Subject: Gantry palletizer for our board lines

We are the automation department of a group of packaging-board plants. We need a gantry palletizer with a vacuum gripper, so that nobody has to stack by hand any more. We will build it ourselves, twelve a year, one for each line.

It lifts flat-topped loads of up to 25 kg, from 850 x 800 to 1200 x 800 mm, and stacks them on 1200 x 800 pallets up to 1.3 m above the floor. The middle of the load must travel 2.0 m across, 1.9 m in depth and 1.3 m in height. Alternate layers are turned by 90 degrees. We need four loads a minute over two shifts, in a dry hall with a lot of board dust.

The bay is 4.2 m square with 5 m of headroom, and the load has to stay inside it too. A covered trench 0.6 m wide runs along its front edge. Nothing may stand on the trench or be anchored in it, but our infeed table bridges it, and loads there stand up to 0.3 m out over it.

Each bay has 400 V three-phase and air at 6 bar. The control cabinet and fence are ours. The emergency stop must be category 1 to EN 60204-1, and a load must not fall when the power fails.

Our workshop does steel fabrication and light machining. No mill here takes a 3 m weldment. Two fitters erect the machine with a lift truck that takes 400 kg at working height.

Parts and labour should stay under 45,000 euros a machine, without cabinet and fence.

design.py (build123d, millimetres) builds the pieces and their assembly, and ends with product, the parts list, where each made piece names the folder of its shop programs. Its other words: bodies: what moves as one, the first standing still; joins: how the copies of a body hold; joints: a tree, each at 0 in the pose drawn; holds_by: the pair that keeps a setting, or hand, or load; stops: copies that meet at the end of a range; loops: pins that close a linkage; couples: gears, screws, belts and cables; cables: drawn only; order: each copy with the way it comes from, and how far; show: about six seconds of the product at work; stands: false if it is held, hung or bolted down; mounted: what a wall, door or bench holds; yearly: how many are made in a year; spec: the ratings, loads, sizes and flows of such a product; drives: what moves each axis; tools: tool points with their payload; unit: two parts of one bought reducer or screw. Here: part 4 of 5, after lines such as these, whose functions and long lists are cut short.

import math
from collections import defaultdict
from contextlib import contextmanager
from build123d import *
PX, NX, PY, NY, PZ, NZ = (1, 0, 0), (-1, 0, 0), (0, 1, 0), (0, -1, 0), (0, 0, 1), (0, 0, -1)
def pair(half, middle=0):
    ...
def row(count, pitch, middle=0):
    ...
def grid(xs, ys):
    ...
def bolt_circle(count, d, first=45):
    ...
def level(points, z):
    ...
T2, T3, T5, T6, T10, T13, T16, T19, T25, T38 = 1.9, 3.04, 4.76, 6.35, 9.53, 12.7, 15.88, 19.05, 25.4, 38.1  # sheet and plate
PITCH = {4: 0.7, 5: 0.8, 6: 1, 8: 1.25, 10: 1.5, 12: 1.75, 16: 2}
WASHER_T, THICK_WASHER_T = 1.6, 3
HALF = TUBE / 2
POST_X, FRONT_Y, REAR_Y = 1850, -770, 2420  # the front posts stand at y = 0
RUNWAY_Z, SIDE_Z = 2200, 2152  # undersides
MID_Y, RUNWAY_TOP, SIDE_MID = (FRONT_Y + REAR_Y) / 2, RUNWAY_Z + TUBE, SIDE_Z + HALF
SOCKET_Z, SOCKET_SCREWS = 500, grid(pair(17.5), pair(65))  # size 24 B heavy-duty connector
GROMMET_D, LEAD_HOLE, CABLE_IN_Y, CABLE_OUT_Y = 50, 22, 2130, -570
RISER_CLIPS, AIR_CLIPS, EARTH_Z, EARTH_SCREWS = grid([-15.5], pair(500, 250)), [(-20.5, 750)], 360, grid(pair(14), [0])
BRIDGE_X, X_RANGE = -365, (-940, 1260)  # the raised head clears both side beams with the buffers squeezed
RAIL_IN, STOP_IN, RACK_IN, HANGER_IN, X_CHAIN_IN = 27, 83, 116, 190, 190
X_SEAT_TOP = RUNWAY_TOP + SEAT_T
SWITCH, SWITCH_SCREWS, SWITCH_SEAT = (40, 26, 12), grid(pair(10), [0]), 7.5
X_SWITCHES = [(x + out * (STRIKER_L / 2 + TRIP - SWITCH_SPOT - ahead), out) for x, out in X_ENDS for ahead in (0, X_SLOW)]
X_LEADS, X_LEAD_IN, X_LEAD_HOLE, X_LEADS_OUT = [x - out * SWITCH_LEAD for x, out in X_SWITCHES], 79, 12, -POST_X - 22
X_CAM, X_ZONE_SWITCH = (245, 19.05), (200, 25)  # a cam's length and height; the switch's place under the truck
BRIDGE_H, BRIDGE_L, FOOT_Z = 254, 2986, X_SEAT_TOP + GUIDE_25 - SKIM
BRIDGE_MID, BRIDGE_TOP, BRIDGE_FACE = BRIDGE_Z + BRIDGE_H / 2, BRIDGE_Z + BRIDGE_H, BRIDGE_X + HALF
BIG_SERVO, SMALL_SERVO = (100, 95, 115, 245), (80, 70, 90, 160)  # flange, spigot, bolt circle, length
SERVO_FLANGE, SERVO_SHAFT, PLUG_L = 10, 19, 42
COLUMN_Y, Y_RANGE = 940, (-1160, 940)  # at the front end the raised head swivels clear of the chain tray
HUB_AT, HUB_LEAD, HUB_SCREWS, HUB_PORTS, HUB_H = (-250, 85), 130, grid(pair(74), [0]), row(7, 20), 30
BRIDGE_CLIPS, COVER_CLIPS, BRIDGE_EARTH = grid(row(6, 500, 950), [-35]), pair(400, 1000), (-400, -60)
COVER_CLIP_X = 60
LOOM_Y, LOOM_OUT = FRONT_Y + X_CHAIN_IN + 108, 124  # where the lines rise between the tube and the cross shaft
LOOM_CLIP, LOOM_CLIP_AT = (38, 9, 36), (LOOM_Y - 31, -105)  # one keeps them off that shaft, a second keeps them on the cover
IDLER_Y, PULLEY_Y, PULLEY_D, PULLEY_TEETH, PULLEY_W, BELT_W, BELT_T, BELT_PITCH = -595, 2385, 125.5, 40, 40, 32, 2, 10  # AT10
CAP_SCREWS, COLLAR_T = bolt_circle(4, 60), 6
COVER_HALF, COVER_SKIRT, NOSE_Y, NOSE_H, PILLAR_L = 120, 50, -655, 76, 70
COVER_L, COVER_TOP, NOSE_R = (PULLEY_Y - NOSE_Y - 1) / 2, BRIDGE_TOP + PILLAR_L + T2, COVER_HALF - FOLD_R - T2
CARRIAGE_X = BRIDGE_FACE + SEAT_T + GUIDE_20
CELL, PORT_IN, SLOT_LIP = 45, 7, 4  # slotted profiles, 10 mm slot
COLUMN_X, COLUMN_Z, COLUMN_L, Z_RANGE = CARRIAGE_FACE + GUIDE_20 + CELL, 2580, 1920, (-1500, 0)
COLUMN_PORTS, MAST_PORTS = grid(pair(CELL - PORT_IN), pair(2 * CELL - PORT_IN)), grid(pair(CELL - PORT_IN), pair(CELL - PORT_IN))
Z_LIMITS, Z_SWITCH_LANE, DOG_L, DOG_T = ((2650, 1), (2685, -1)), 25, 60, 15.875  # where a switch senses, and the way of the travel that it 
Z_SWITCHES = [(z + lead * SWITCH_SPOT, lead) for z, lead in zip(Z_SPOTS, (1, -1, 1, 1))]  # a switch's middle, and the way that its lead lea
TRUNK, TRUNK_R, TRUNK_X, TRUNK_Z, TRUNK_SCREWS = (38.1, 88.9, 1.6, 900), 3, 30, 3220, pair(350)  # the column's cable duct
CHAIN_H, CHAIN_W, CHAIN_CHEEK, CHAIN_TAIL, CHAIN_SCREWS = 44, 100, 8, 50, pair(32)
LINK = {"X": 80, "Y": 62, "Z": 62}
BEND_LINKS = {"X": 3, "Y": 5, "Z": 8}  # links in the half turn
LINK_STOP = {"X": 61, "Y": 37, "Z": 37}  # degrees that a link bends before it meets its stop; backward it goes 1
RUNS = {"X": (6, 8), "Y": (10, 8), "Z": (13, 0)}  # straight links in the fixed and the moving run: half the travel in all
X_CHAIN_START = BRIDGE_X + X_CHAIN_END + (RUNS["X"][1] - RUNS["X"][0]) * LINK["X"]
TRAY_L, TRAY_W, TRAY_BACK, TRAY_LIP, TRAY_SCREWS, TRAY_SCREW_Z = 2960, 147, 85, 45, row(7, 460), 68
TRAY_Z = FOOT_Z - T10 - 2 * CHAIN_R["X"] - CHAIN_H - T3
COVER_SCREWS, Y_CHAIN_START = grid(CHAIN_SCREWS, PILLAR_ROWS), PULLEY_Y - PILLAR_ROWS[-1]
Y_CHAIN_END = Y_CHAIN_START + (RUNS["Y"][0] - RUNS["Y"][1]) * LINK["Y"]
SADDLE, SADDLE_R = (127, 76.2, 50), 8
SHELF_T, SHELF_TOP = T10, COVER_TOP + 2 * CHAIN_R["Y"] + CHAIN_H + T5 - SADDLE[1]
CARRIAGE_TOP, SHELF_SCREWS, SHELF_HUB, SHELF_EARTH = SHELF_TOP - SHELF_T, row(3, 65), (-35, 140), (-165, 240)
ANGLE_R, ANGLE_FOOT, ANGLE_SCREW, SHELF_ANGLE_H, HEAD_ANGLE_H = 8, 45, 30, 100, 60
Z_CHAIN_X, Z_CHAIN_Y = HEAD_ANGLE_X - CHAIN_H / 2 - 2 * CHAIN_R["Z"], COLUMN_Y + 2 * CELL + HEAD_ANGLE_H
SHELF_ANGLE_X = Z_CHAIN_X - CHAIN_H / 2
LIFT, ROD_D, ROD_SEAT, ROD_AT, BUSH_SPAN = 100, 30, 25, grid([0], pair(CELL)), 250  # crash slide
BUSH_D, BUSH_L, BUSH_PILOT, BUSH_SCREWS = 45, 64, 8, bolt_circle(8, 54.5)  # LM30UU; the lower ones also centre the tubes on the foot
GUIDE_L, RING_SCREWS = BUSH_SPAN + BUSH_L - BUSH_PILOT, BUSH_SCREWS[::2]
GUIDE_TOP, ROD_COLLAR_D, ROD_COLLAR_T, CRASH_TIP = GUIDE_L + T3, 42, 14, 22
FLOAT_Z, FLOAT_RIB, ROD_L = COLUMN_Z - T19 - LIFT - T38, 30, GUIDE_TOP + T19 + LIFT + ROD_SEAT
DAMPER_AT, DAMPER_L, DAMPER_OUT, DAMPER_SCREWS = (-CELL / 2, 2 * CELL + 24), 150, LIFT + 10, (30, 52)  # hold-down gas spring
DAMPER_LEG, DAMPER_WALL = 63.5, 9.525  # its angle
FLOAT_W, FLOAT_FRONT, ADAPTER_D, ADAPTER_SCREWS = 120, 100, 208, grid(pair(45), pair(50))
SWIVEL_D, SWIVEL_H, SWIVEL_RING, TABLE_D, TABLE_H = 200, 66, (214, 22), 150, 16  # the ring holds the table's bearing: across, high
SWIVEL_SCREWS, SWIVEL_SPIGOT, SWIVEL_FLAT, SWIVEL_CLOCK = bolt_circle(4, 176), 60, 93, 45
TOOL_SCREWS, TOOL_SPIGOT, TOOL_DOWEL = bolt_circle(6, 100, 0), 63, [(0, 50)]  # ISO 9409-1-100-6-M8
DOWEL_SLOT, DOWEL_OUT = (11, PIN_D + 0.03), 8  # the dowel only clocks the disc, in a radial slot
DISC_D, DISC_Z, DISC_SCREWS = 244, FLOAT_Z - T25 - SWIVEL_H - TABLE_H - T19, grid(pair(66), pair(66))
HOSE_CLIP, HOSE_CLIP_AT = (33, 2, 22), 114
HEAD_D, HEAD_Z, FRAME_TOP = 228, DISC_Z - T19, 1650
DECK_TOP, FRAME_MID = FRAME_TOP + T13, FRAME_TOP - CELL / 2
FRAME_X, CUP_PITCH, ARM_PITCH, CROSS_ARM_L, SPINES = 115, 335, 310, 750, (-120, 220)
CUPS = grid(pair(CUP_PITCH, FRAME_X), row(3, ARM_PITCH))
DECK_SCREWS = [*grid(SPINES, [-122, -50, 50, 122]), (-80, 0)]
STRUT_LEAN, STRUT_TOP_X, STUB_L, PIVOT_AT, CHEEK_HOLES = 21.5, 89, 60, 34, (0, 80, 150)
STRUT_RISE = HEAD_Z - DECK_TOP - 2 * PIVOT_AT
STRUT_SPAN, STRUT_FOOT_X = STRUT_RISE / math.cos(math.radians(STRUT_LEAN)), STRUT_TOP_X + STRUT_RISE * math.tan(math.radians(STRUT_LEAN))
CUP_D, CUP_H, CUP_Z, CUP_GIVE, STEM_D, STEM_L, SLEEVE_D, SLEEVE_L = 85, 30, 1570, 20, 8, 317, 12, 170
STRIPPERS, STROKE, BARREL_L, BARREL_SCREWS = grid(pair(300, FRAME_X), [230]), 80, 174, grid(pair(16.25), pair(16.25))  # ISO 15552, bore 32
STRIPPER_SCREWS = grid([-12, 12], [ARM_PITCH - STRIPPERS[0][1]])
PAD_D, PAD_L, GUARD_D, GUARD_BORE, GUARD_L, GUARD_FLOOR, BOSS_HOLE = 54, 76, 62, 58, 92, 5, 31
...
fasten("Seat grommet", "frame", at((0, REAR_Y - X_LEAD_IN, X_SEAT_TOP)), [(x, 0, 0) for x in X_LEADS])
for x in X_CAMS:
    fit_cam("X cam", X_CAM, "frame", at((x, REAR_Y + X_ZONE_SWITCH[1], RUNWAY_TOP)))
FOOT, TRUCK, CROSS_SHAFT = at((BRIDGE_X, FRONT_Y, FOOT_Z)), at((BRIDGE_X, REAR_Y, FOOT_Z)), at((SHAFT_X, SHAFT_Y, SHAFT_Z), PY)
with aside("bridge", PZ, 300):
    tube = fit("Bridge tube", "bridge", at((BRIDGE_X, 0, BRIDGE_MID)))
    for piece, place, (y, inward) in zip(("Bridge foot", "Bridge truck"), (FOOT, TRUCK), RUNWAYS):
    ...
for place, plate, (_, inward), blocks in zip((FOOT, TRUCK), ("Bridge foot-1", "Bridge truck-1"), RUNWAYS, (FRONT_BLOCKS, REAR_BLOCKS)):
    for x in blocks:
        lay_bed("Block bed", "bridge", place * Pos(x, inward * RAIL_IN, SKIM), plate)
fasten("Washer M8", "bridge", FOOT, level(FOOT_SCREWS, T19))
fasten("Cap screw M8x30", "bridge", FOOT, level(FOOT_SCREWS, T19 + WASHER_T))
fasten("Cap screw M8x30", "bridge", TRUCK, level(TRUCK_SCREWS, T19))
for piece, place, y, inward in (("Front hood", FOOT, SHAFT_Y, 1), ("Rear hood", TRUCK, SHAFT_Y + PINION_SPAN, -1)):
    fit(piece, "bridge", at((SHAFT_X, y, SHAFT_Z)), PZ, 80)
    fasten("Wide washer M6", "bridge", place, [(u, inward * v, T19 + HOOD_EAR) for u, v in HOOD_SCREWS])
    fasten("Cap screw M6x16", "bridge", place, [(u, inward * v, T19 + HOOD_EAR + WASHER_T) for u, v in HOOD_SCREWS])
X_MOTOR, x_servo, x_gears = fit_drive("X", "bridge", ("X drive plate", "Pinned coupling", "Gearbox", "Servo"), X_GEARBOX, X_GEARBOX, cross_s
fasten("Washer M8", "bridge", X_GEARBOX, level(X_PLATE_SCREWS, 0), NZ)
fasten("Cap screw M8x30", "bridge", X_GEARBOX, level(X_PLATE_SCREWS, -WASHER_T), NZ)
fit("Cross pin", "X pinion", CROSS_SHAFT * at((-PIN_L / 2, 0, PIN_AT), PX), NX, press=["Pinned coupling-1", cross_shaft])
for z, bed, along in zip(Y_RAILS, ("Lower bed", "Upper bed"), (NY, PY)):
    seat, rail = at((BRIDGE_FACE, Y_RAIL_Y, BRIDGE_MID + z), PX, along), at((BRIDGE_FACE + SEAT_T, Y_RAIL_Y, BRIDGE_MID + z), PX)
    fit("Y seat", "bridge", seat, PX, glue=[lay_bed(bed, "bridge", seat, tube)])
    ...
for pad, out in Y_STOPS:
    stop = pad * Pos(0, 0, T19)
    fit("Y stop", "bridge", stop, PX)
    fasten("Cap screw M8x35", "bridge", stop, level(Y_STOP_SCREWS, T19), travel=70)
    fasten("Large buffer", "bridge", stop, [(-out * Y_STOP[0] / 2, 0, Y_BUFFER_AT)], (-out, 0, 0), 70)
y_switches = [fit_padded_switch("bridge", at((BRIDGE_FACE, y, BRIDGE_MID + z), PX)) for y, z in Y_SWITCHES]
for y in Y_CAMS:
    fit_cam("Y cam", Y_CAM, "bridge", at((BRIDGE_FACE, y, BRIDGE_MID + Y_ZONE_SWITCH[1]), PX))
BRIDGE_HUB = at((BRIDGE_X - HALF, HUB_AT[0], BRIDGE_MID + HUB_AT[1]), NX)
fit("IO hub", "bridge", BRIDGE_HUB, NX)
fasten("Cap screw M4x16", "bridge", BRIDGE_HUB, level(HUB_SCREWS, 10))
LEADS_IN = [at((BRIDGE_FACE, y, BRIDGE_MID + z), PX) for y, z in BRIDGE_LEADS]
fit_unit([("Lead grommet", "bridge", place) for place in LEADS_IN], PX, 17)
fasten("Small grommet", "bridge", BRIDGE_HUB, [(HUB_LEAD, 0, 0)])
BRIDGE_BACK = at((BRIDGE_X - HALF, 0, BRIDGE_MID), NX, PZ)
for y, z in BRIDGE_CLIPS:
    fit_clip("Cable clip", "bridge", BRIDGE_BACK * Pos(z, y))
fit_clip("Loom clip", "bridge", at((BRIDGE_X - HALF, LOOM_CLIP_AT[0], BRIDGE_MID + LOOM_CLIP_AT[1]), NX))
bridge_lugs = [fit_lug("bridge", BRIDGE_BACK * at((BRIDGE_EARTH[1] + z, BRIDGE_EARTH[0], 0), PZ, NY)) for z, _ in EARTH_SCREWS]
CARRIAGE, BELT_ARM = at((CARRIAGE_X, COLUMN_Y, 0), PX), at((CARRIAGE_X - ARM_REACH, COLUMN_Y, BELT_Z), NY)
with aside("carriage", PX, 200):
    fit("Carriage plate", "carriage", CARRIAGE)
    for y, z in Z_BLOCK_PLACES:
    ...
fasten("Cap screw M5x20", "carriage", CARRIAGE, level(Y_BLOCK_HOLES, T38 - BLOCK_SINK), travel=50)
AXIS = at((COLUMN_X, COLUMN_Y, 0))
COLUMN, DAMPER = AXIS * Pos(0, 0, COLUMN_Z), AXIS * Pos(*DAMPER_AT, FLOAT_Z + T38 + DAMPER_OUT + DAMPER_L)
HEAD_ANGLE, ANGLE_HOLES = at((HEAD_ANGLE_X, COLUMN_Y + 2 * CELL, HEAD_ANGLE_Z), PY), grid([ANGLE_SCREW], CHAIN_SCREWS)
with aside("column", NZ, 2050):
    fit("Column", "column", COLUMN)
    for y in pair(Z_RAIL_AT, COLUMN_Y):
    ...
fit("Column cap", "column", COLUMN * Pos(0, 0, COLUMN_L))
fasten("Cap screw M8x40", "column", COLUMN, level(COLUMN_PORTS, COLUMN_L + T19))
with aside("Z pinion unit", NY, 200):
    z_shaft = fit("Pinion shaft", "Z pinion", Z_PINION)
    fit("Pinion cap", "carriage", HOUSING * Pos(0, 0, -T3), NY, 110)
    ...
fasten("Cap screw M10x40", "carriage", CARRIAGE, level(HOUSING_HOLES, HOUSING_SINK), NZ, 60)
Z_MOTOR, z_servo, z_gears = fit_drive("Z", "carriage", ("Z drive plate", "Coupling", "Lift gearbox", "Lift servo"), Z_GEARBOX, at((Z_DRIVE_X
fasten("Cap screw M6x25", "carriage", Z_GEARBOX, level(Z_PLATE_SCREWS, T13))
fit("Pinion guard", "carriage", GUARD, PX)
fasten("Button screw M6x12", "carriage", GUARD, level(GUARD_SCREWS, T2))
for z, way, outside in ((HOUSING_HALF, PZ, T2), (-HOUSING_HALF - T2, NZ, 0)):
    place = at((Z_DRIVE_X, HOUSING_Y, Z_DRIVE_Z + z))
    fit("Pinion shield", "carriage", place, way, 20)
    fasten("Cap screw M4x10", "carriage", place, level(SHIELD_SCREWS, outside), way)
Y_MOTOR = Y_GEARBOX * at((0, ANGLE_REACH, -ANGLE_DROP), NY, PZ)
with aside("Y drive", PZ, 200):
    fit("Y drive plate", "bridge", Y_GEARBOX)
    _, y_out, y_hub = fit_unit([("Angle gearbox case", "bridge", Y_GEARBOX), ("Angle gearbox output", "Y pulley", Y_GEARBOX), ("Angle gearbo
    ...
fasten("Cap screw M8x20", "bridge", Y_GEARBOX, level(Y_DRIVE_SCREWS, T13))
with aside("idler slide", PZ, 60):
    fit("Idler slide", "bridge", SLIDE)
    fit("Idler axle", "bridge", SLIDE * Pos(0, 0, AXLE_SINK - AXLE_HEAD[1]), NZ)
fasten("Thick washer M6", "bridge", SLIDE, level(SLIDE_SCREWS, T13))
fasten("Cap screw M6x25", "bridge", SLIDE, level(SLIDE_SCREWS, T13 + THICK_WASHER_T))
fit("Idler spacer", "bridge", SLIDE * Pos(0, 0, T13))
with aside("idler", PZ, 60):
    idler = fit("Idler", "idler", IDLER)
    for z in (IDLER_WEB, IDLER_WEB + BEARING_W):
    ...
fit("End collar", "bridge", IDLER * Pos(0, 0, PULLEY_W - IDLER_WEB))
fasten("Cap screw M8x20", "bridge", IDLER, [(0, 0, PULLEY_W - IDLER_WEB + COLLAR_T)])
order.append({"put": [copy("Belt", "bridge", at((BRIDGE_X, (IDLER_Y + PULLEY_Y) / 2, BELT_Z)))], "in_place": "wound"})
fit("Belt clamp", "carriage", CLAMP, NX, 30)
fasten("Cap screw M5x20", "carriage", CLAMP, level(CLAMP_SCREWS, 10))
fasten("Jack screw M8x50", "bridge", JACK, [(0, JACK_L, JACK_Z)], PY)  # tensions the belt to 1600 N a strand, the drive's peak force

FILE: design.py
COVER_LOOM = at((BRIDGE_X + COVER_CLIP_X, NOSE_Y + COVER_CLIPS[0], COVER_TOP), PZ, NX)
for y, way in ((NOSE_Y, PX), (PULLEY_Y, NX)):
    place = at((BRIDGE_X, y, COVER_TOP - T2), PZ, way)
    fasten("Pillar", "bridge", place, level(COVER_SCREWS, -PILLAR_L))
    with aside("front cover" if way == PX else "rear cover", PZ, 250):
        cover = fit("Belt cover", "bridge", place)
        fit("Cover nose", "bridge", place * Pos(0, 0, T2 - NOSE_H), -Plane(place).y_dir, 130, weld=[cover])
        for along in COVER_CLIPS:
            fit_clip("Cable clip", "bridge", at((BRIDGE_X - COVER_CLIP_X, y + way[0] * along, COVER_TOP), PZ, NX), T2)
        if way == PX:
            fit_clip("Loom clip", "bridge", COVER_LOOM, T2)
    fasten("Button screw M6x12", "bridge", place, [p for p in level(COVER_SCREWS, T2) if abs(point(place, p).Y - Y_CHAIN_START) > 1])

# ---------------------------------------------------------------- energy chains
CHAINS = {"X": at((X_CHAIN_START + CHAIN_TAIL, FRONT_Y + X_CHAIN_IN, TRAY_Z + T3 + CHAIN_H / 2)),
          "Y": at((BRIDGE_X, Y_CHAIN_START + CHAIN_TAIL, COVER_TOP + CHAIN_H / 2), PZ, PY),
          "Z": at((Z_CHAIN_X, Z_CHAIN_Y, SHELF_TOP + SHELF_ANGLE_H + CHAIN_TAIL), PX, PZ)}


def chain_turns(axis, rolled=0):
    """The bend at each pin, once the loop has rolled on by so many links."""
    fixed, bent = RUNS[axis][0] + rolled, BEND_LINKS[axis]
    return [180 / bent * max(0, min(1, k - fixed + 0.5, fixed + bent + 0.5 - k)) for k in range(sum(RUNS[axis]) + bent + 1)]


def chain_pins(axis):
    place, pins = CHAINS[axis], []
    for turn in chain_turns(axis):
        pins.append(place * Rot(0, -turn, 0))
        place = pins[-1] * Pos(LINK[axis], 0)
    return pins


def fit_chain_bracket(axis, side, body, through=0):
    """Screwed into what carries it, or bolted through a sheet of that thickness."""
    place = chain_pins(axis)[-1] if side > 0 else CHAINS[axis]
    holes = grid([side * CHAIN_TAIL], CHAIN_SCREWS)
    fit("Chain moving end" if side > 0 else "Chain fixed end", body, place, Plane(place).x_dir * -side, 100)
    if through:
        fasten("Cap screw M6x16", body, place, level(holes, -CHAIN_H / 2 - through), NZ)
        fasten("Nut M6", body, place, level(holes, 5 - CHAIN_H / 2))
    else:
        fasten("Cap screw M6x16", body, place, level(holes, 5 - CHAIN_H / 2))


def fit_links(axis, start, end):
    pins, before = chain_pins(axis), start
    for k, (pin, turn) in enumerate(zip(pins[:-1], chain_turns(axis))):
        name = f"{axis} chain {k + 1}"
        order.append({"put": [copy("X chain link" if axis == "X" else "Chain link", name, pin)], "in_place": "opened"})  # its leaves spring over the pins
        back_stop = -1 if k else 0  # the first link lies on its tray or guide
        joint(name, "hinge", before, name, pin.position, -Plane(pin).y_dir, range=[back_stop - turn, LINK_STOP[axis] - turn], limp=True)
        before = name
    loops.append({"between": [before, end], "at": list(pins[-1].position), "axis": list(Plane(pins[-1]).y_dir)})


fit_chain_bracket("X", 1, "bridge")
TRAY = at((0, FRONT_Y + HALF, TRAY_Z))
fit("Chain tray", "frame", TRAY, PY)
fasten("Cap screw M4x10", "frame", TRAY, [(x, T3, TRAY_SCREW_Z) for x in TRAY_SCREWS], PY)
fit_chain_bracket("X", -1, "frame", T3)
fit_chain_bracket("Y", -1, "bridge")
SHELF = at((CARRIAGE_X, COLUMN_Y, CARRIAGE_TOP))
CARRIAGE_HUB, SHELF_ANGLE = SHELF * at((*SHELF_HUB, SHELF_T), PZ, PY), at((SHELF_ANGLE_X, Z_CHAIN_Y, SHELF_TOP), PZ, NX)
with aside("chain shelf", PZ, 100):
    fit("Chain shelf", "carriage", SHELF)
    fit("Chain saddle", "carriage", at((BRIDGE_X, Y_CHAIN_END, SHELF_TOP + SADDLE[1] / 2)))
    fasten("Cap screw M6x25", "carriage", SHELF, level(SADDLE_HOLES, 0), NZ)
    fasten("Nut M6", "carriage", SHELF, level(SADDLE_HOLES, SHELF_T + T5))
    fit_chain_bracket("Y", 1, "carriage", T5)
    fit("Shelf angle", "carriage", SHELF_ANGLE)
    fasten("Cap screw M6x16", "carriage", SHELF_ANGLE, level(ANGLE_HOLES, T5))
    fit_chain_bracket("Z", -1, "carriage", T5)
    shelf_lug = fit_lug("carriage", SHELF * at((*SHELF_EARTH, SHELF_T), PZ, PY))
    fit("IO hub", "carriage", CARRIAGE_HUB)
    fasten("Cap screw M4x16", "carriage", CARRIAGE_HUB, level(HUB_SCREWS, 10))
fasten("Cap screw M6x20", "carriage", SHELF, level(SHELF_EDGE_HOLES, SHELF_T))
fit("Head angle", "column", HEAD_ANGLE, PY)
fasten("Cap screw M6x12", "column", HEAD_ANGLE, level(ANGLE_HOLES, T5))
fit_chain_bracket("Z", 1, "column", T5)
for axis, start, end in (("X", "frame", "bridge"), ("Y", "bridge", "carriage"), ("Z", "carriage", "column")):
    fit_links(axis, start, end)

# ---------------------------------------------------------------- crash slide and swivel
FLOAT, DISC = AXIS * Pos(0, 0, FLOAT_Z), AXIS * Pos(0, 0, DISC_Z)

with aside("crash slide", NZ, 380):
    column_foot = fit("Column foot", "column", COLUMN * Pos(0, 0, -T19))
    fasten("Ball bushing", "column", COLUMN, level(ROD_AT, -BUSH_PILOT))
    fasten("Guide tube", "column", COLUMN, level(ROD_AT, 0), travel=70)
    fasten("Cap screw M5x25", "column", COLUMN, level(BUSH_HOLES, 6 - T19), NZ)
    fasten("Ball bushing", "column", COLUMN, level(ROD_AT, GUIDE_L - BUSH_L), travel=70)
    rings = fasten("Guide ring", "column", COLUMN, level(ROD_AT, GUIDE_L))
    fasten("Cap screw M5x12", "column", COLUMN, level(RING_HOLES, GUIDE_TOP))
    with aside("float plate", NZ, ROD_L):
        float_plate = fit("Float plate", "wrist", FLOAT)
        for x, y in ROD_AT:
            fit("Guide rod", "wrist", FLOAT * Pos(x, y, T38 - ROD_SEAT), press=[float_plate])
        fasten("Cap screw M8x20", "wrist", FLOAT, level(ROD_AT, 8.5), NZ)
        fit_unit([("Gas spring body", "column", DAMPER), ("Gas spring rod", "wrist", FLOAT * Pos(*DAMPER_AT, T38))], PZ, 20)
    collars = fasten("Rod collar", "wrist", COLUMN, level(ROD_AT, GUIDE_TOP))
    fasten("Cap screw M8x30", "wrist", COLUMN, level(ROD_AT, GUIDE_TOP + ROD_COLLAR_T))
fasten("Cap screw M8x30", "column", COLUMN, level(COLUMN_PORTS, 9 - T19), NZ)
fasten("Nut M8", "column", DAMPER, [(0, 0, DAMPER_WALL)])
CRASH_SWITCH = COLUMN * at((0, 2 * CELL, GUIDE_TOP + ROD_COLLAR_T / 2), PY)
fit("Crash switch", "column", CRASH_SWITCH, PY)
ADAPTER = FLOAT * Pos(0, 0, -T25)
SWIVEL_CASE = ADAPTER * Rot(0, 0, SWIVEL_CLOCK)
fit("Swivel adapter", "wrist", ADAPTER, NZ)
fasten("Cap screw M10x30", "wrist", ADAPTER, level(ADAPTER_SCREWS, 11), NZ)
swivel = fit_unit([("Swivel case", "wrist", SWIVEL_CASE), ("Swivel table", "tool", ADAPTER)], NZ, 60)
fasten("Cap screw M8x65", "wrist", SWIVEL_CASE, level(SWIVEL_SCREWS, 16 - SWIVEL_H), NZ, 85)
fasten("Flow control", "wrist", SWIVEL_CASE, SWIVEL_PORTS, PY)
swivel_switches = [SWIVEL_CASE * at(p, PX) for p in SWIVEL_SWITCHES]
for place in swivel_switches:
    fit("Cylinder switch", "wrist", place, PX, 15, clamp=swivel[:1])
fit("Dowel", "tool", DISC * Pos(*TOOL_DOWEL[0], T19 - DOWEL_OUT), NZ, press=swivel[1:])
fit("Swivel disc", "tool", DISC, NZ)
fasten("Cap screw M8x20", "tool", DISC, level(TOOL_SCREWS, 8.5), NZ)
fit_clip("Hose clip", "tool", DISC * Pos(HOSE_CLIP_AT, 0, T19))

# ---------------------------------------------------------------- vacuum head
DECK, HEAD = AXIS * Pos(0, 0, FRAME_TOP), AXIS * Pos(0, 0, HEAD_Z)
HOLDER, GAUGE = AXIS * Pos(*HOLDER_AT, FRAME_TOP - CELL), AXIS * at((GAUGE_X, -ARM_PITCH - CELL / 2, FRAME_MID), NY)
RANGER = AXIS * Pos(RANGER_X, ARM_PITCH + CELL / 2, FRAME_MID)
RANGER_PLUG = RANGER * Pos(0, RANGER_OUT, RANGER_H)
VALVE_PLATE, GUSSET = AXIS * at((0, -CELL, VALVES_AT[1]), NY), AXIS * at((0, -CELL, DECK_TOP), NY)
MANIFOLD, JUNCTION_BOX = VALVE_PLATE * Pos(VALVES_AT[0], 0, T6), AXIS * Pos(*BOX_AT, DECK_TOP)
STRUT_UP = Vector(STRUT_TOP_X - STRUT_FOOT_X, 0, STRUT_RISE).normalized()
PIVOTS = [Vector(STRUT_FOOT_X, 0, DECK_TOP + PIVOT_AT), Vector(STRUT_TOP_X, 0, HEAD_Z - PIVOT_AT)]
with aside("tool frame", NZ, 100):
    arms = []
    for piece, y in zip(("Outer arm", "Middle arm", "Outer arm"), row(3, ARM_PITCH)):
        arms.append(fit(piece, "tool", AXIS * at((FRAME_X - CROSS_ARM_L / 2, y, FRAME_MID), PX, NY if y < 0 else PY)))
    slot_nuts("tool", GAUGE, level(GAUGE_SCREWS, 0), PZ, PX, NX, CROSS_ARM_L)
    slot_nuts("tool", RANGER, [(x, 0, z) for x, z in RANGER_SCREWS], PY, PX, PX, 140)
    slot_nuts("tool", HOLDER, [(x, HOLDER_W / 2, CELL / 2) for x in HOLDER_SCREWS], NY, PX, NX, CROSS_ARM_L)
    for x, side in grid(SPINES, (-1, 1)):
        with aside(f"spine {len(places['Spine']) + 1}", PZ, 60):
            fit("Spine", "tool", AXIS * at((x, side * CELL / 2, FRAME_MID), (0, side, 0)))
            slot_nuts("tool", DECK, [(u, v, 0) for u, v in DECK_SCREWS if u == x and v * side > 0], PZ, PY, (0, side, 0), ARM_PITCH)
        fasten("Cap screw M8x50", "tool", AXIS, [(x, side * (ARM_PITCH + CELL / 2 - CORE_SINK), FRAME_MID)], (0, side, 0), 70)
    slot_nuts("tool", DECK, level(DECK_SCREWS[-1:] + [(x + u, y + v) for x, y in STRIPPERS for u, v in STRIPPER_SCREWS], 0), PZ, PX, NX, CROSS_ARM_L)
    fit("Deck", "tool", DECK)
    fasten("Cap screw M6x20", "tool", DECK, level(DECK_SCREWS, T13))
    fit("Mast", "tool", DECK * Pos(0, 0, T13))
    fasten("Cap screw M8x30", "tool", DECK, level(MAST_PORTS, 0), NZ)
    slot_nuts("tool", GUSSET, level(MAST_GUSSET_SCREWS, 0), PZ, PY, PZ, HEAD_Z - DECK_TOP)
    slot_nuts("tool", VALVE_PLATE, level(VALVE_PLATE_SCREWS, 0), PZ, PY, PZ, 300)
    fit("Mast gusset", "tool", GUSSET, NY)
    fasten("Cap screw M6x20", "tool", GUSSET, level(MAST_GUSSET_SCREWS, T10))
    fasten("Cap screw M5x25", "tool", GUSSET, [(MAST_GUSSET_TOE, -T13, T10 / 2)], NY)
    fit("Valve plate", "tool", VALVE_PLATE, NY)
    fasten("Cap screw M6x16", "tool", VALVE_PLATE, level(VALVE_PLATE_SCREWS, T6))
    fit("Mast head", "tool", HEAD)
    fit("Strut stub", "tool", HEAD * at((STRUT_TOP_X, 0, 0), NZ), PX)
    fasten("Cap screw M8x30", "tool", HEAD, level([*MAST_PORTS, (STRUT_TOP_X, 0)], T19 - 9))
    fit("Strut stub", "tool", DECK * Pos(STRUT_FOOT_X, 0, T13))
    fasten("Cap screw M8x65", "tool", DECK, [(STRUT_FOOT_X, 0, CORE_SINK - CELL)], NZ, 85)
    fit("Strut", "tool", AXIS * at(PIVOTS[0] + STRUT_UP * CELL, STRUT_UP, Vector(PY).cross(STRUT_UP)), NY)
    for piece, pivot, along in zip(("Lower cheek", "Upper cheek"), PIVOTS, (STRUT_UP, -STRUT_UP)):
        cheeks = [AXIS * at(pivot + Vector(way) * (CELL / 2), way, along) for way in (NY, PY)]
        for cheek in cheeks:
            fit(piece, "tool", cheek, Plane(cheek).z_dir)
        fasten("Cap screw M8x65", "tool", cheeks[0], level(grid(CHEEK_HOLES, [0]), T5))
        fasten("Nut M8", "tool", cheeks[1], level(grid(CHEEK_HOLES, [0]), T5))
    for arm, y in zip(arms, row(3, ARM_PITCH)):
        for side in (-1, 1):
            fit("Arm cap", "tool", AXIS * at((FRAME_X + side * CROSS_ARM_L / 2, y, FRAME_MID), (side, 0, 0)), (side, 0, 0), press=[arm])
fasten("Cap screw M8x35", "tool", HEAD, level(DISC_SCREWS, 0), NZ, 150)

stops, cylinders, stripper_switches = [], [], []
for k, (x, y) in enumerate(STRIPPERS, 1):
    plate, body = DECK * Pos(x, y), f"stripper {k}"
    fit("Stripper plate", "tool", plate)
    fasten("Cap screw M6x20", "tool", plate, level(STRIPPER_SCREWS, T10))
    cylinders.append(fit_unit([("Cylinder barrel", "tool", plate * Pos(0, 0, T10)), ("Cylinder rod", body, plate * Pos(0, 0, T10))], PZ, 150))
    fit("Pad sleeve", "tool", plate * at(z=NZ), NZ, 150)
    fasten("Cap screw M6x25", "tool", plate, level(BARREL_SCREWS, -GUARD_FLOOR), NZ, 130)
    fit("Stripper pad", body, AXIS * Pos(x, y, PAD_Z), NZ)
    inward = (math.copysign(1, FRAME_X - x), 0, 0)
    for z in (45, 45 + STROKE):
        stripper_switches.append(plate * at((19.5 * inward[0], 0, T10 + z), inward, PZ))
        fit("Cylinder switch", "tool", stripper_switches[-1], inward, 15, clamp=cylinders[-1][:1])
    joint(body, "slide", "tool", body, plate.position, PZ, range=[0, STROKE])
for x, y in EJECTORS:
    fit("Ejector", "tool", DECK * Pos(x, y, T13))
    fasten("Cap screw M5x16", "tool", DECK * Pos(x, y, T13), level(EJECTOR_SCREWS, 6))
fit("Junction box", "tool", JUNCTION_BOX)
fasten("Cable gland", "tool", JUNCTION_BOX, [SIDE_GLAND], PX)
fasten("Cap screw M6x25", "tool", DECK, level(BOX_HOLES, 0), NZ)
COILS = [MANIFOLD * at((side * VALVE_HALF, y, COIL_Z), PZ, (side, 0, 0)) for side in (-1, 1) for y in VALVE_ROWS]
# All plugs point toward the mast, which keeps their leads off the chain tray
PLUGS = [MANIFOLD * Pos(x, y, COIL_Z) for x in (-VALVE_HALF - COIL_L, VALVE_HALF) for y in VALVE_ROWS]
fit_unit([("Valve manifold", "tool", MANIFOLD), *[("Valve coil", "tool", coil) for coil in COILS], *[("Valve plug", "tool", plug) for plug in PLUGS]], NY, 400)
fasten("Cap screw M4x30", "tool", MANIFOLD, level(MANIFOLD_SCREWS, 24), travel=400)
fit("Vacuum switch", "tool", GAUGE, NY)
fasten("Cap screw M6x20", "tool", GAUGE, level(GAUGE_SCREWS, 10))
fit("Height sensor", "tool", RANGER, PY)
fasten("Cap screw M6x12", "tool", RANGER, [(x, 4, z) for x, z in RANGER_SCREWS], PY)
fit("Sensor plug", "tool", RANGER_PLUG, PZ, 15)
fit("Feeler holder", "tool", HOLDER, NY)
fasten("Wide washer M6", "tool", HOLDER, [(x, -HOLDER_W / 2, CELL / 2) for x in HOLDER_SCREWS], NY)
fasten("Cap screw M6x50", "tool", HOLDER, [(x, -HOLDER_W / 2 - WASHER_T, CELL / 2) for x in HOLDER_SCREWS], NY)
fit("Feeler", "feeler", AXIS * Pos(*HOLDER_AT, FEELER_Z), NZ)
feeler_collar = fit("End collar", "feeler", HOLDER * Pos(0, 0, CELL))
fasten("Cap screw M8x20", "feeler", HOLDER, [(0, 0, CELL + COLLAR_T)])
FEELER_SWITCH = fit_switch("tool", HOLDER * at((HOLDER_SWITCH, 0, CELL), PZ, NX), "Feeler switch")
FEELER_LIFT = FEELER_L - CELL - FEELER_TIP[1]
for k, (x, y) in enumerate(CUPS, 1):
    stem, body = AXIS * Pos(x, y, CUP_Z), f"cup {k}"
    plunger = fit_unit([("Plunger sleeve", "tool", DECK * Pos(x, y, -CELL)), ("Plunger stem", body, stem)], NZ, 330)
    fasten("Thin nut M12", "tool", DECK, [(x, y, 0)], travel=260)
    fit("Suction cup", body, stem, NZ)
    fit("Push-in fitting", body, stem * Pos(0, 0, STEM_L), PZ, 15)
    joint(body, "slide", "tool", body, stem.position, PZ, range=[0, CUP_GIVE], holds_by="load")  # its spring is inside the bought plunger
    stops += [{"joint": body, "at": end, "between": plunger} for end in (0, CUP_GIVE)]

# ================================================================ cables and tubes
EARTH, GREY, ORANGE, BROWN, DARK = "#9fae3c plastic", "#9a9c96 plastic", "#b89a74 plastic", "#7a5230 plastic", "black rubber"
AIR, VACUUM = "#5b9be0 plastic", "#7d93ad plastic"
cables = []


def cable(d, finish, *stretches):
    cables.append({"d": d, "finish": finish, "through": [[b, list(p), list(Vector(h).normalized())] for s in stretches for b, p, h in s]})


def via(body, place, *marks):
    """Points and headings, given on a placed piece."""
    return [(body, point(place, p), point(place, h) - place.position) for p, h in marks]


def back(stretch):
    return [(b, p, -Vector(h)) for b, p, h in stretch[::-1]]


def lane(way, across, layer):
    """One cable of a bundle, whose middle follows way: body, point, heading, and the way across."""
    return [(b, Vector(p) + Vector(a) * 10.5 * across + Vector(h).cross(Vector(a)).normalized() * 9.5 * layer, h) for b, p, h, a in way]


def chain_way(axis, start, end):
    pins = chain_pins(axis)
    seats = [(start, CHAINS[axis] * Pos(-CHAIN_TAIL, 0)), *[(f"{axis} chain {k + 1}", pin * Pos(LINK[axis] / 2, 0)) for k, pin in enumerate(pins[:-1])], (end, pins[-1] * Pos(CHAIN_TAIL, 0))]
    return [(body, s.position, Plane(s).x_dir, Plane(s).y_dir * -1.4) for body, s in seats]


def into_plug(body, motor, size, k):
    x, y, z = servo_sockets(size)[k]
    return via(body, motor, ((x, y, z + PLUG_L + 15), NZ), ((x, y, z + PLUG_L), NZ))


def hub_port(body, hub, k, way):
    return via(body, hub, ((HUB_PORTS[k], 0, HUB_H), way))


def switch_lead(body, place):
    return via(body, place, ((-SWITCH[0] / 2, 0, 6), NX))


def lug_lead(body, place):
    return via(body, place, ((20, 0, 3), PX))


def gland(k, way=NZ):
    return via("tool", JUNCTION_BOX, ((BOX_GLANDS[k], 0, BOX_FEET + BOX[2] + 24), way))


WORLD, BRIDGE, DUCT_Y, CHAIN_Y, UNDER_FOOT = at(), at((BRIDGE_X, 0, 0)), SOCKET.position.Y, FRONT_Y + X_CHAIN_IN, FOOT_Z - T10 - CHAIN_H / 2
RISER = [("frame", point(SOCKET, (0, 0, -12)), PX, PY), ("frame", (10 - POST_X, DUCT_Y, SOCKET_Z + 60), PZ, PY), ("frame", (10 - POST_X, DUCT_Y, SIDE_MID - 90), PZ, PY),
         ("frame", (-POST_X - 80, DUCT_Y, SIDE_MID), NX, PY), ("frame", (-POST_X - 165, DUCT_Y - 85, SIDE_MID), NY, NX)]
TO_BRIDGE = [("frame", (-POST_X - 165, CABLE_IN_Y + 65, SIDE_MID), NY, NX), ("frame", (-POST_X - HALF, CABLE_IN_Y, SIDE_MID), PX, NY),
             ("frame", (-POST_X, CABLE_IN_Y - 100, SIDE_MID), NY, NX), ("frame", (-POST_X, CABLE_OUT_Y + 100, SIDE_MID), NY, NX),
             ("frame", (HALF - POST_X, CABLE_OUT_Y, SIDE_MID), PX, NY), ("frame", (300 - POST_X, CHAIN_Y, TRAY_Z + 18), PX, NY), *chain_way("X", "frame", "bridge"),
             ("bridge", (BRIDGE_X + 35, CHAIN_Y, UNDER_FOOT), NX, NY), ("bridge", (BRIDGE_X - 20, CHAIN_Y + 55, UNDER_FOOT), PY, NX),
             ("bridge", (BRIDGE_X - 72, LOOM_Y, UNDER_FOOT), NX, NY), *[("bridge", (BRIDGE_X - LOOM_OUT, LOOM_Y, z), PZ, NY) for z in (UNDER_FOOT + 52, BRIDGE_MID + LOOM_CLIP_AT[1] + 3)]]
TO_CARRIAGE = [("bridge", point(COVER_LOOM, (9 + LOOM_CLIP[0] / 2, 0, LOOM_OUT - HALF)), PY, PX), ("bridge", (BRIDGE_X, Y_CHAIN_START - 150, COVER_TOP + 16), PY, PX),
               *chain_way("Y", "bridge", "carriage")]
TRUNK_MID, DISC_TOP = (COLUMN_X + TRUNK_X, Z_CHAIN_Y), DISC_Z + T19
IN_CLIP = COLUMN_X + HOSE_CLIP_AT + 9 + HOSE_CLIP[0] / 2
DROP_Y = -135  # bus and crash leads drop between the valves and their tubes; no line there stands further out than the hose clip
ROUND_DISC = [("tool", (IN_CLIP, COLUMN_Y + 12, DISC_TOP + 7.5), NY, PX), ("tool", (IN_CLIP, COLUMN_Y - 12, DISC_TOP + 7.5), NY, PX),
              ("tool", (COLUMN_X + 92, COLUMN_Y - 106, DISC_Z - 14), (-0.75, -0.65, 0), (0.65, -0.75, 0)), ("tool", (COLUMN_X + 20, COLUMN_Y - 140, DISC_Z), (-1, -0.15, 0.1), (0.15, -1, 0))]
TO_DISC = [("column", (*TRUNK_MID, COLUMN_Z + 60), NZ, PY), ("wrist", (COLUMN_X + 80, COLUMN_Y + 150, FLOAT_Z - 5), (0.6, -0.2, -0.75), (0.3, 0.95, 0)), *ROUND_DISC]
TO_TOOL = [*chain_way("Z", "carriage", "column"), ("column", (*TRUNK_MID, TRUNK_Z + TRUNK[3] / 2 + 5), NZ, PY), *TO_DISC]


def over_nose(k):
    """The k-th line from below in the fan that arches round the bridge's front end onto the cover."""
    rise = 12 * k + 12 * (k > 1)
    return via("bridge", BRIDGE, ((-120, -560, 2577 + 0.8 * rise), NY), ((-112, -672, 2580 + 0.8 * rise), (0.3, -1, 0)), ((-65, -706, 2586 + 0.8 * rise), (1, -0.1, 0.1)),
               ((57, -718, 2592 + rise), (1, 0, 0.3)), ((128, -675, 2643 + rise), (0.05, 1, 0.75)), ((126.5, -577, 2711 + 0.8 * rise), (0, 1, 0.55)),
               ((126.5, -420 - rise, COVER_TOP + 8), (0, 1, 0.2)), ((80, -320 - 1.3 * rise, COVER_TOP + 12), (-0.6, 1, 0)))


# Supply. The cabinet (400 V three-phase; 16 A breaker, fused 24 V) stands apart; all lines end at the base connector and the air unit.
#   560 V DC link: X drive 4.7 A, 14 A peak; Y drive 2.4 A, 7 A peak; Z drive 5.9 A, held to 9.5 A. Power cables 4 x 1.5 mm2 with two brake cores, M23 plugs of 28 A.
#   24 V, 10 A: three brakes of 0.8 A from the drives' brake outputs; the bus cable (2 x 1.5 mm2 and a data pair) feeds both hubs and the junction box, 2 A;
#   the air unit's dump valve, 0.2 A, has its own lead from an output of the safety unit.
#   Encoders: a feedback cable from each drive. Limit and slow-down switches: X by own leads to the safety unit, Y at the bridge hub, Z at the carriage hub.
#   Zone switches: X at the bridge hub, Y at the carriage hub. With both over a cam the head is near a post, and the safety unit stops all drives.
#   At full speed that comes too late for a load, so by the encoders the unit also watches the braking ramp ahead of those corners.
#   Crash, feeler and vacuum switches, the height sensor, the six end switches of swivel and strippers, and ten valve coils: the bus node in the junction box.
#   From a slow-down switch on, or from the same place by the encoder, the safety unit watches the braking ramp and drops the brake of an axis that is too fast for it.
#   So an axis passes its limit switch at 250 mm/s at most, and its buffers take 14 J (X, two), 6 J (Y) or 18 J (Z, two, with the weight's fall).
#   Air, 6 bar: one line keeps the ejectors alive; the other, for swivel and strippers, is dumped on a stop.
#   The swivel's 5/3 valve then shuts both its chambers, so the head stays at its angle.
#   Each ejector has a normally open valve for vacuum, so that the load stays held without power, and a normally closed one to blow off.
#   Earth: 6 mm2 from the connector to the post's pad, the bridge and the carriage; flange faces are left bare. Column and head carry only 24 V.
#   The cabinet's two-channel stop button brakes along the path at 3 m/s2, as in work (SS1); then it removes torque (STO) and drops the brakes.
#   That ramp asks 410 N of the cups, which hold 1716.
#   Without power, a battery in the cabinet frees the Z brake in short pulses to let the load down.
for k, (d, finish) in enumerate(((10, ORANGE), (7, GREY))):
    cable(d, finish, lane(RISER + TO_BRIDGE, -1, k), via("bridge", BRIDGE_BACK, *[((z + 15 + 12 * k, y, 5.5), PY) for y, z in BRIDGE_CLIPS]), into_plug("bridge", X_MOTOR, BIG_SERVO, 1 - k))
    cable(d, finish, lane(RISER + TO_BRIDGE, 0, k), over_nose(5 + k),
          via("bridge", BRIDGE, ((-75 - 12 * k, -120, COVER_TOP + 5.5), PY), ((-75 - 12 * k, 2200, COVER_TOP + 5.5), PY), ((-150 - 12 * k, 2320, COVER_TOP), (-0.5, 0.6, -0.6)), ((-130, 2380, 2665 - 25 * k), (0.5, 0.5, -0.7))),
          into_plug("bridge", Y_MOTOR, SMALL_SERVO, 1 - k))
    cable(d, finish, lane(RISER + TO_BRIDGE, 1, k), over_nose(3 + k), lane(TO_CARRIAGE, 1, k),
          via("carriage", SHELF, ((-85 - 10 * k, 60, 33 + 12 * k), (0.15, -1, -0.1)), ((-60 - 12 * k, -85, 19), (0.2, -1, -0.1))), into_plug("carriage", Z_MOTOR, BIG_SERVO, k))
cable(7, GREY, lane(RISER + TO_BRIDGE, -1, -1), via("bridge", BRIDGE_HUB, ((-100, 40, 75), (1, -1, 0))), hub_port("bridge", BRIDGE_HUB, 1, NZ))
cable(7, GREY, hub_port("bridge", BRIDGE_HUB, 0, PZ), via("bridge", BRIDGE_HUB, ((-90, 0, 65), NX)), over_nose(2), lane(TO_CARRIAGE, 1, -1),
      via("carriage", SHELF, ((-120, 190, 60), (0.1, -1, 0.2)), ((-70, 105, 92), (1, -0.3, 0))), hub_port("carriage", CARRIAGE_HUB, 1, NZ))
cable(7, DARK, hub_port("carriage", CARRIAGE_HUB, 0, PZ), via("carriage", SHELF, ((-70, 82, 80), NX), ((-170, 150, 45), (-1, 0.4, 0))), lane(TO_TOOL, 1, 0),
      via("tool", AXIS, ((-25, DROP_Y, 2245), NZ), ((-25, DROP_Y, 2030), NZ)), gland(3))
cable(5, EARTH, via("frame", SOCKET, ((0, -45, -12), NZ)), back(lug_lead("frame", frame_lugs[0])))
cable(5, EARTH, lug_lead("frame", frame_lugs[1]), lane(RISER[1:] + TO_BRIDGE, 1.8, 0), back(lug_lead("bridge", bridge_lugs[0])))
cable(5, EARTH, lug_lead("bridge", bridge_lugs[1]), over_nose(7), lane(TO_CARRIAGE, -1, 0), back(lug_lead("carriage", shelf_lug)))
for k in (0, 1):
    x, y, z = AIR_OUTLETS[k]
    cable(8, AIR, via("frame", AIR_UNIT, ((x, y, z), PY), ((x / 4, AIR_CLIPS[0][1], 5.5), PY), ((x, 900, z), PY)), lane(TO_BRIDGE, k, -1), over_nose(k), lane(TO_CARRIAGE, 0, -k),
          via("carriage", SHELF, ((Z_CHAIN_X - CARRIAGE_X, Z_CHAIN_Y - COLUMN_Y + 62, 42 + 10 * k), NY)), lane(TO_TOOL, k - 1, 0),
          via("tool", MANIFOLD, ((42 - 20 * k, 108, 95 + 5 * k), (-1, -0.3, 0)), ((*SUPPLY_PORTS[1 - k], VALVE_TOP + 2), NZ)))

cable(5, DARK, via("frame", AIR_UNIT, (DUMP_PLUG, NY)), via("frame", DUMP_LEAD, ((0, 0, 25), NZ), ((0, 0, -5), NZ), ((0, -30, -25), NY)),
      via("frame", SOCKET, ((0, 85, -28), NY), ((-8, 45, -12), PZ)))

FOUR_LEADS = grid(pair(2.5), pair(2.5))
for k, (place, x, (u, v)) in enumerate(zip(x_switches, X_LEADS, FOUR_LEADS)):
    y, out = REAR_Y - X_LEAD_IN, X_SWITCHES[k][1]
    cable(4, DARK, switch_lead("frame", place), via("frame", WORLD, ((x + 12 * out, y, X_SEAT_TOP + 10), (-out, 0, 0)), ((x, y, X_SEAT_TOP - 2), NZ), ((x, y, RUNWAY_TOP - 25), NZ), ((x - 70, REAR_Y - 30, RUNWAY_Z + 60), NX),
          ((X_LEADS_OUT + 70, REAR_Y - 30, RUNWAY_Z + 60), NX)),
          via("frame", LEADS_OUT, ((u, v, -30), PZ), ((u, v, 2), PZ), ((u, 25, 17 - v), PY), ((u, 1750, 17 - v), PY)), via("frame", SOCKET, ((8, 27 + 6 * k, -12), PZ)))

round_the_truck = via("bridge", TRUCK * Pos(*X_ZONE_SWITCH), ((48, 28, 8), PZ), ((20, -25, 110), (-0.4, -0.7, 0.7)))
bridge_leads = [*(switch_lead("bridge", place) for place in y_switches), switch_lead("bridge", x_zone_switch) + round_the_truck]
for k, (lead, hole, (u, v)) in enumerate(zip(bridge_leads, LEADS_IN, bolt_circle(5, 9))):
    cable(4, DARK, lead, via("bridge", hole, ((0, 0, -2), NZ), ((0, 0, -40), NZ), *[((-85, 0, -HALF), NX)] * (k > 0)),
          via("bridge", BRIDGE_HUB, *[((HUB_LEAD + 70, -20, -HALF), NX)] * (k > 0), ((HUB_LEAD + u, v, -45), PZ), ((HUB_LEAD + u, v, 25), PZ), ((55 + 10 * k, v, 92 - 7 * k), NX)),
          hub_port("bridge", BRIDGE_HUB, 2 + k, NZ))
cable(4, DARK, switch_lead("carriage", y_zone_switch), via("carriage", CARRIAGE, ((-72, BRIDGE_MID + 20, -5), PY), ((-72, CARRIAGE_TOP - 80, -5), PY), ((-104, SHELF_TOP, -8), PY),
      ((-60, SHELF_TOP + 50, -10), (1, 0.4, 0)), ((165, SHELF_TOP + 95, -25), PX)), hub_port("carriage", CARRIAGE_HUB, 6, NZ))
for k, (place, (z, lead)) in enumerate(zip(z_switches, Z_SWITCHES)):
    across, x = z + lead * (SWITCH[0] / 2 + 18), 125 - 5 * k  # under the rail, clear of its blocks
    cable(4, DARK, switch_lead("carriage", place), via("carriage", CARRIAGE, ((Z_SWITCH_LANE + 18, across, T38 + 6), PX), ((90, across, T38 + 6), PX), ((x, across + x - 90, T38 + 6), PY),
          ((x, SHELF_TOP + 45, T38 + 6), PY), ((150 - 9 * k, SHELF_TOP + 85 - 3 * k, 0), (0.5, 0, -1))), hub_port("carriage", CARRIAGE_HUB, 5 - k, NZ))
cable(4, DARK, via("column", CRASH_SWITCH, ((0, 0, 50 - CRASH_TIP), PZ), ((4, 25, 50), PY), ((4, 200, 50), PY)), lane(TO_DISC, 0, 1),
      via("tool", AXIS, ((-16, DROP_Y, 2255), NZ), ((-16, DROP_Y, 2030), NZ)), gland(4))
to_side_gland = via("tool", JUNCTION_BOX * at(SIDE_GLAND, PX), ((60, 0, 72), NX), ((0, 0, GLAND_L), NZ))
up_the_mast = via("tool", AXIS, ((56, 145, DECK_TOP + 8), NY), ((56, 50, DECK_TOP + 8), NY), ((56, 20, DECK_TOP + 40), PZ), ((58, 20, 1800), PZ))
along_the_deck = via("tool", AXIS, ((200, 178, DECK_TOP + 8), NX), ((90, 178, DECK_TOP + 8), NX)) + up_the_mast
for k, place in enumerate(swivel_switches):  # with slack for the swivel's turn, then down behind the strut
    cable(3, DARK, via("wrist", place, ((-8, 0, 6), PZ)), via("wrist", FLOAT, ((130, 128 + 4 * k, -105), NZ)),
          via("tool", AXIS, ((138, 46 + 4 * k, 2200), (0.1, -0.2, -1)), ((178, 44 + 4 * k, 2000), (0.35, 0, -1)), ((262, 58 + 4 * k, 1775), (0.2, 0.3, -1))), along_the_deck, to_side_gland)
for k, place in enumerate(stripper_switches):
    drop = DECK_TOP + 8 + 4 * (k % 2) - place.position.Z
    cable(3, DARK, via("tool", place, ((-8, 0, 6), PZ), ((-20, 0, 18 + 4 * (k % 2)), NX), ((drop + 22, 0, 18 + 4 * (k % 2)), NX), ((drop, 0, 45), PZ)), up_the_mast, to_side_gland)
cable(5, DARK, via("tool", RANGER_PLUG, ((0, 0, RANGER_PLUG_L), PZ), ((0, 0, RANGER_PLUG_L + 65), PZ)),
      via("tool", AXIS, ((370, 280, 2040), (-0.2, -1, 0)), ((345, 130, 1890), (-0.2, -0.4, -1)), ((325, 115, 1740), (-0.2, 0, -1))), along_the_deck, to_side_gland)
for k, lead in enumerate((switch_lead("tool", FEELER_SWITCH) + via("tool", AXIS, ((108, -320, 1658), PY)), via("tool", GAUGE, ((0, 18, 20), PY), ((0, 42, -8), NZ)))):
    cable(4, DARK, lead, via("tool", AXIS, ((50 + 5 * k, -150, DECK_TOP + 6), (-0.4, 1, 0)), ((12 + 5 * k, -105, 1730), PZ), ((12 + 5 * k, -105, 1925), PZ), ((-8, -98, 1948 + 5 * k), NX)), gland(4))
for k, plug in enumerate(PLUGS):  # the left leads drop in front of the valves; the right ones come back under their coils
    side, n = (-1, 1)[k // len(VALVE_ROWS)], k % len(VALVE_ROWS)
    out, deep = plug.position.X - MANIFOLD.position.X + 73, 74 - 6 * n * side
    cable(5, BROWN, via("tool", plug, ((53, 0, 32), PX)), via("tool", MANIFOLD, ((out, VALVE_ROWS[n] - 20, 74), NY), *[((out, VALVE_ROWS[0] - 20, deep), NY)] * (n > 0),
          *[((out - 24, -112, deep), NX), ((75, -114, deep), (-1, -0.1, 0))] * (side > 0), ((side * (24 + 4 * n), -175, 52), NY)), gland(1 + side))


def valve_port(n, side):
    return via("tool", MANIFOLD, ((side * 14, VALVE_ROWS[n], VALVE_TOP + 14), PZ), ((32 + side * 8, VALVE_ROWS[n] + side * 4, VALVE_TOP + 41 - side * 2), PX))


def down_mast(k):
    return via("tool", AXIS, ((50 + 7 * (k % 3), -140 - 7 * (k // 3), 2040), NZ), ((72 + 8 * (k % 3), -112 - 8 * (k // 3), 1850), (0.4, 0.15, -1)))


def arch(start, end, crown):
    """A tube that rises from start and comes down on end."""
    return [(start, PZ), (((start.X + end.X) / 2, (start.Y + end.Y) / 2, crown), (end.X - start.X, end.Y - start.Y, 0))]


for side, port in zip((-1, 1), SWIVEL_PORTS[::-1]):  # round the swivel, with slack for its turn
    cable(6, AIR, valve_port(4, side), back(lane(ROUND_DISC, side, 1)), via("wrist", SWIVEL_CASE, ((135 + 6 * side, 105 + 6 * side, -30), (-0.7, 0.7, 0.1))),
          via("wrist", SWIVEL_CASE * Pos(*port), ((40, THROTTLE_L + 38 + 8 * side, 0), NX), ((0, THROTTLE_L, 0), NY)))
FAR_FEET = dict(zip(CUPS, ((-175, -35), (-110, 20), (-130, 150))))  # the tubes of the left cups run behind the mast, and rise here
for n, (x, y) in enumerate(EJECTORS):
    ejector = DECK * Pos(x, y, T13)
    for side, slot, z in zip((1, -1), (n, 6 + n), EJECTOR_INLETS):
        cable(6, AIR, valve_port(n, side), down_mast(slot), via("tool", ejector, *[((-160, -150, z + 35), (0.7, 0.6, -0.5)), ((-115, -50, z + 5), (0.3, 1, -0.1))] * (y > 0), ((-47, 0, z), PX)))
    served = sorted(c for c in CUPS if (c[1] or c[0]) * y > 0)
    for k, (port, (u, v)) in enumerate(zip(EJECTOR_PORTS, served)):
        start, end = Vector(x + port, y, DECK_TOP + EJECTOR_H), Vector(u, v, CUP_Z + STEM_L + FITTING_L)
        if u > 0:
            way = [(start, PZ), *arch(start + Vector(u - start.X, v - y, 0) * 0.08 + Vector(0, 0, 100 if v > 0 else 175), end, 1995)]
        else:
            behind, foot = 56 + 8 * k + 16 * n, Vector(*FAR_FEET[u, v], 1900)
            way = [(start, PZ), ((start.X - 40, y, start.Z + 30 + 8 * k), NX), ((185, 0.7 * y, start.Z), (-0.8, 0.6 * (y < 0), -0.5)), ((70, behind, DECK_TOP + 22), NX),
                   ((-50, behind, DECK_TOP + 22), NX), (foot - Vector(0, 0, 140), PZ), *arch(foot, end, 2012)]
        cable(6, VACUUM, via("tool", AXIS, *way), via(f"cup {CUPS.index((u, v)) + 1}", AXIS, (end, NZ)))
    cable(4, AIR, via("tool", ejector, ((20, -20, 25), NY), *[((50, -90, 20), NY), ((50, -160, 15), NY)] * (y > 0)), via("tool", AXIS, ((GAUGE_X + 35 + 6 * n, -300, 1672), (-0.5, -1, 0))),
          via("tool", GAUGE, ((6 + 5 * n, 18, 20), NY)))
for n, (x, y) in enumerate(STRIPPERS):
    for k, (side, z) in enumerate(((-1, 13), (1, BARREL_L - 13))):
        slot, ahead, port_z = 2 + 2 * n + k, math.copysign(1, x), FRAME_TOP + T10 + z
        cable(6, AIR, valve_port(2 + n, side), down_mast(slot), via("tool", AXIS, ((185 + 7 * slot, -85, 1700), (0.6, 0.7, -0.4)), ((200 + 7 * slot, 60, DECK_TOP + 11), PY),
              ((x - ahead * 70, 140 + 8 * k, DECK_TOP + 14), (ahead, 0.1, 0)), *[((x - ahead * 12, y - 62, port_z - 45), PZ)] * k, ((x, y - 35.5, port_z), PY)))


def cycle(*stations):
    """Each station: X, Y and Z in chain links rolled, then the swivel's angle and the strippers' lift."""
    show, now = [], [0] * 5
    for goal in stations:
        start, count = list(now), max(3, *(abs(b - a) for a, b in zip(now[:3], goal)))
        for tick in range(1, count + 1):
            now = [a + (b > a) - (b < a) for a, b in zip(now[:3], goal)] + [a + (b - a) * tick / count for a, b in zip(start[3:], goal[3:])]
            move = {"swivel": now[3], "stripper 1": now[4], "stripper 2": now[4]}
            for axis, rolled in zip("XYZ", now):
                move[axis] = 2 * LINK[axis] * rolled
                move.update({f"{axis} chain {k + 1}": b - a for k, (a, b) in enumerate(zip(chain_turns(axis)[:-1], chain_turns(axis, rolled)))})
            show.append({"move": move, "seconds": 0.1, "steady": True})
    return show


# ================================================================ pieces
STEEL, SHEET, C45, ALLOY, PROFILE, ACETAL = "mild steel S235", "steel DC01", "steel C45", "aluminium 6061-T6", "aluminium 6063-T6", "acetal (POM)"
GREEN, BLUE, ZINC, BRIGHT, BLACK = "#80b08e paint", "#1678cc paint", "zinc steel", "aluminium", "black anodised aluminium"
MADE = [
    (STEEL, GREEN, ["Base plate", "Foot gusset", "Front post", "Rear post", "Cable post", "Earth pad", "Post head", "Beam pad", "Beam flange", "Runway flange",
        "Left beam", "Right beam", "Front runway", "Rear runway", "Runway cap", "Knee", "X seat", "Rear seat", "Bridge tube", "Bridge end", "Bridge foot", "Bridge truck",
        "Bridge rib", "Truck rib", "Striker", "Chain pad", "Hanger", "Y seat", "Switch pad", "Stop pad", "Jack block"]),
    (STEEL, ZINC, ["X stop", "Y stop", "Z stop", "X drive plate", "Idler slide", "Bearing cap", "Switch flag", "Z dog", "End collar", "Rod collar",
        "Flange packer", "Pinion cap", "Guide ring", "Damper angle"]),
    (STEEL, "steel", ["Rail slot bar", "Rack slot bar"]),
    (STEEL, "blackened steel", ["X cam", "Y cam"]),
    (C45, "steel", ["Cross shaft", "Pinion", "Pinion shaft", "Idler axle", "Idler spacer", "Bearing spacer", "Guide rod"]),
    (SHEET, GREEN, ["Post duct", "Chain tray"]),
    (SHEET, BLUE, ["Belt cover", "Cover nose"]),
    (SHEET, "black paint", ["Pinion guard", "Pinion shield"]),
    (ALLOY, BRIGHT, ["Idler", "Y drive plate", "Guide tube", "Carriage plate", "Belt arm", "Z drive plate", "Chain shelf", "Column cap", "Column foot", "Float plate",
        "Swivel disc", "Mast head", "Mast gusset", "Deck", "Valve plate", "Stripper plate", "Pad sleeve", "Feeler"]),
    (ALLOY, BLACK, ["Pinion housing", "Swivel adapter"]),
    ("aluminium 5052-H32", BRIGHT, ["Shelf angle", "Head angle"]),
    (PROFILE, BRIGHT, ["Column", "Column duct", "Chain saddle", "Mast", "Spine", "Strut", "Strut stub", "Outer arm", "Middle arm"]),
    ("PA12", "black plastic", ["Front hood", "Rear hood"]),
    (ACETAL, "#d8d8d4 plastic", ["Stripper pad"]),
    (ACETAL, "black plastic", ["Feeler holder"]),
]


def threads(d, depth, points, face=PZ, male=False, pitch=None):
    """Threads of a bought part; each starts on a face and runs in from it."""
    return [{"male": male, "d": d, "pitch": pitch or PITCH[d], "from": list(p), "to": list(Vector(p) - Vector(face) * depth)} for p in points]


def bought(name, finish, grams, material="steel", tapped=()):
    return {"bought": name, "finish": finish, "material": material, "grams": grams, **({"threads": tapped} if tapped else {})}


SERVO = "AC servo motor 400 V 1.5 kW, 4.77 N m, 3000 rpm rated and 5000 at most, 100 flange, 24 V brake 10 N m, absolute encoder"
SERVO_750 = "AC servo motor 400 V 750 W, 2.39 N m, 3000 rpm rated and 5000 at most, 80 flange, 24 V brake 3.2 N m, absolute encoder"
LIFT_SERVO = "AC servo motor 400 V 2 kW, 6.37 N m, 3000 rpm rated and 5000 at most, 100 flange, 24 V brake 8 N m, absolute encoder"
GEARBOX, LIFT_GEARBOX = "planetary gearbox size 80, 7:1, clamp hub", "planetary gearbox size 80, 10:1, clamp hub"
ANGLE_GEARBOX = "right-angle planetary gearbox size 100, 15:1, clamp hub, taper roller bearings for 6 kN radial"
COUPLING = "backlash-free jaw coupling 55 x 66, slit clamp hubs 20 and 25, keyed or cross-drilled to order, 75 N m, 150 peak"
UNIT = "two-bolt flanged bearing unit, bore 25, holes 11.5 at 99"
SWIVEL = "pneumatic rotary actuator, double vane, 90 degrees, 50 N m at 6 bar, crossed roller table for 450 N m of tilt, shock absorbers of 20 J"
GAS_SPRING = "gas spring 10 / 22, 120 stroke, 700 N, damped as it extends, M8 ends"
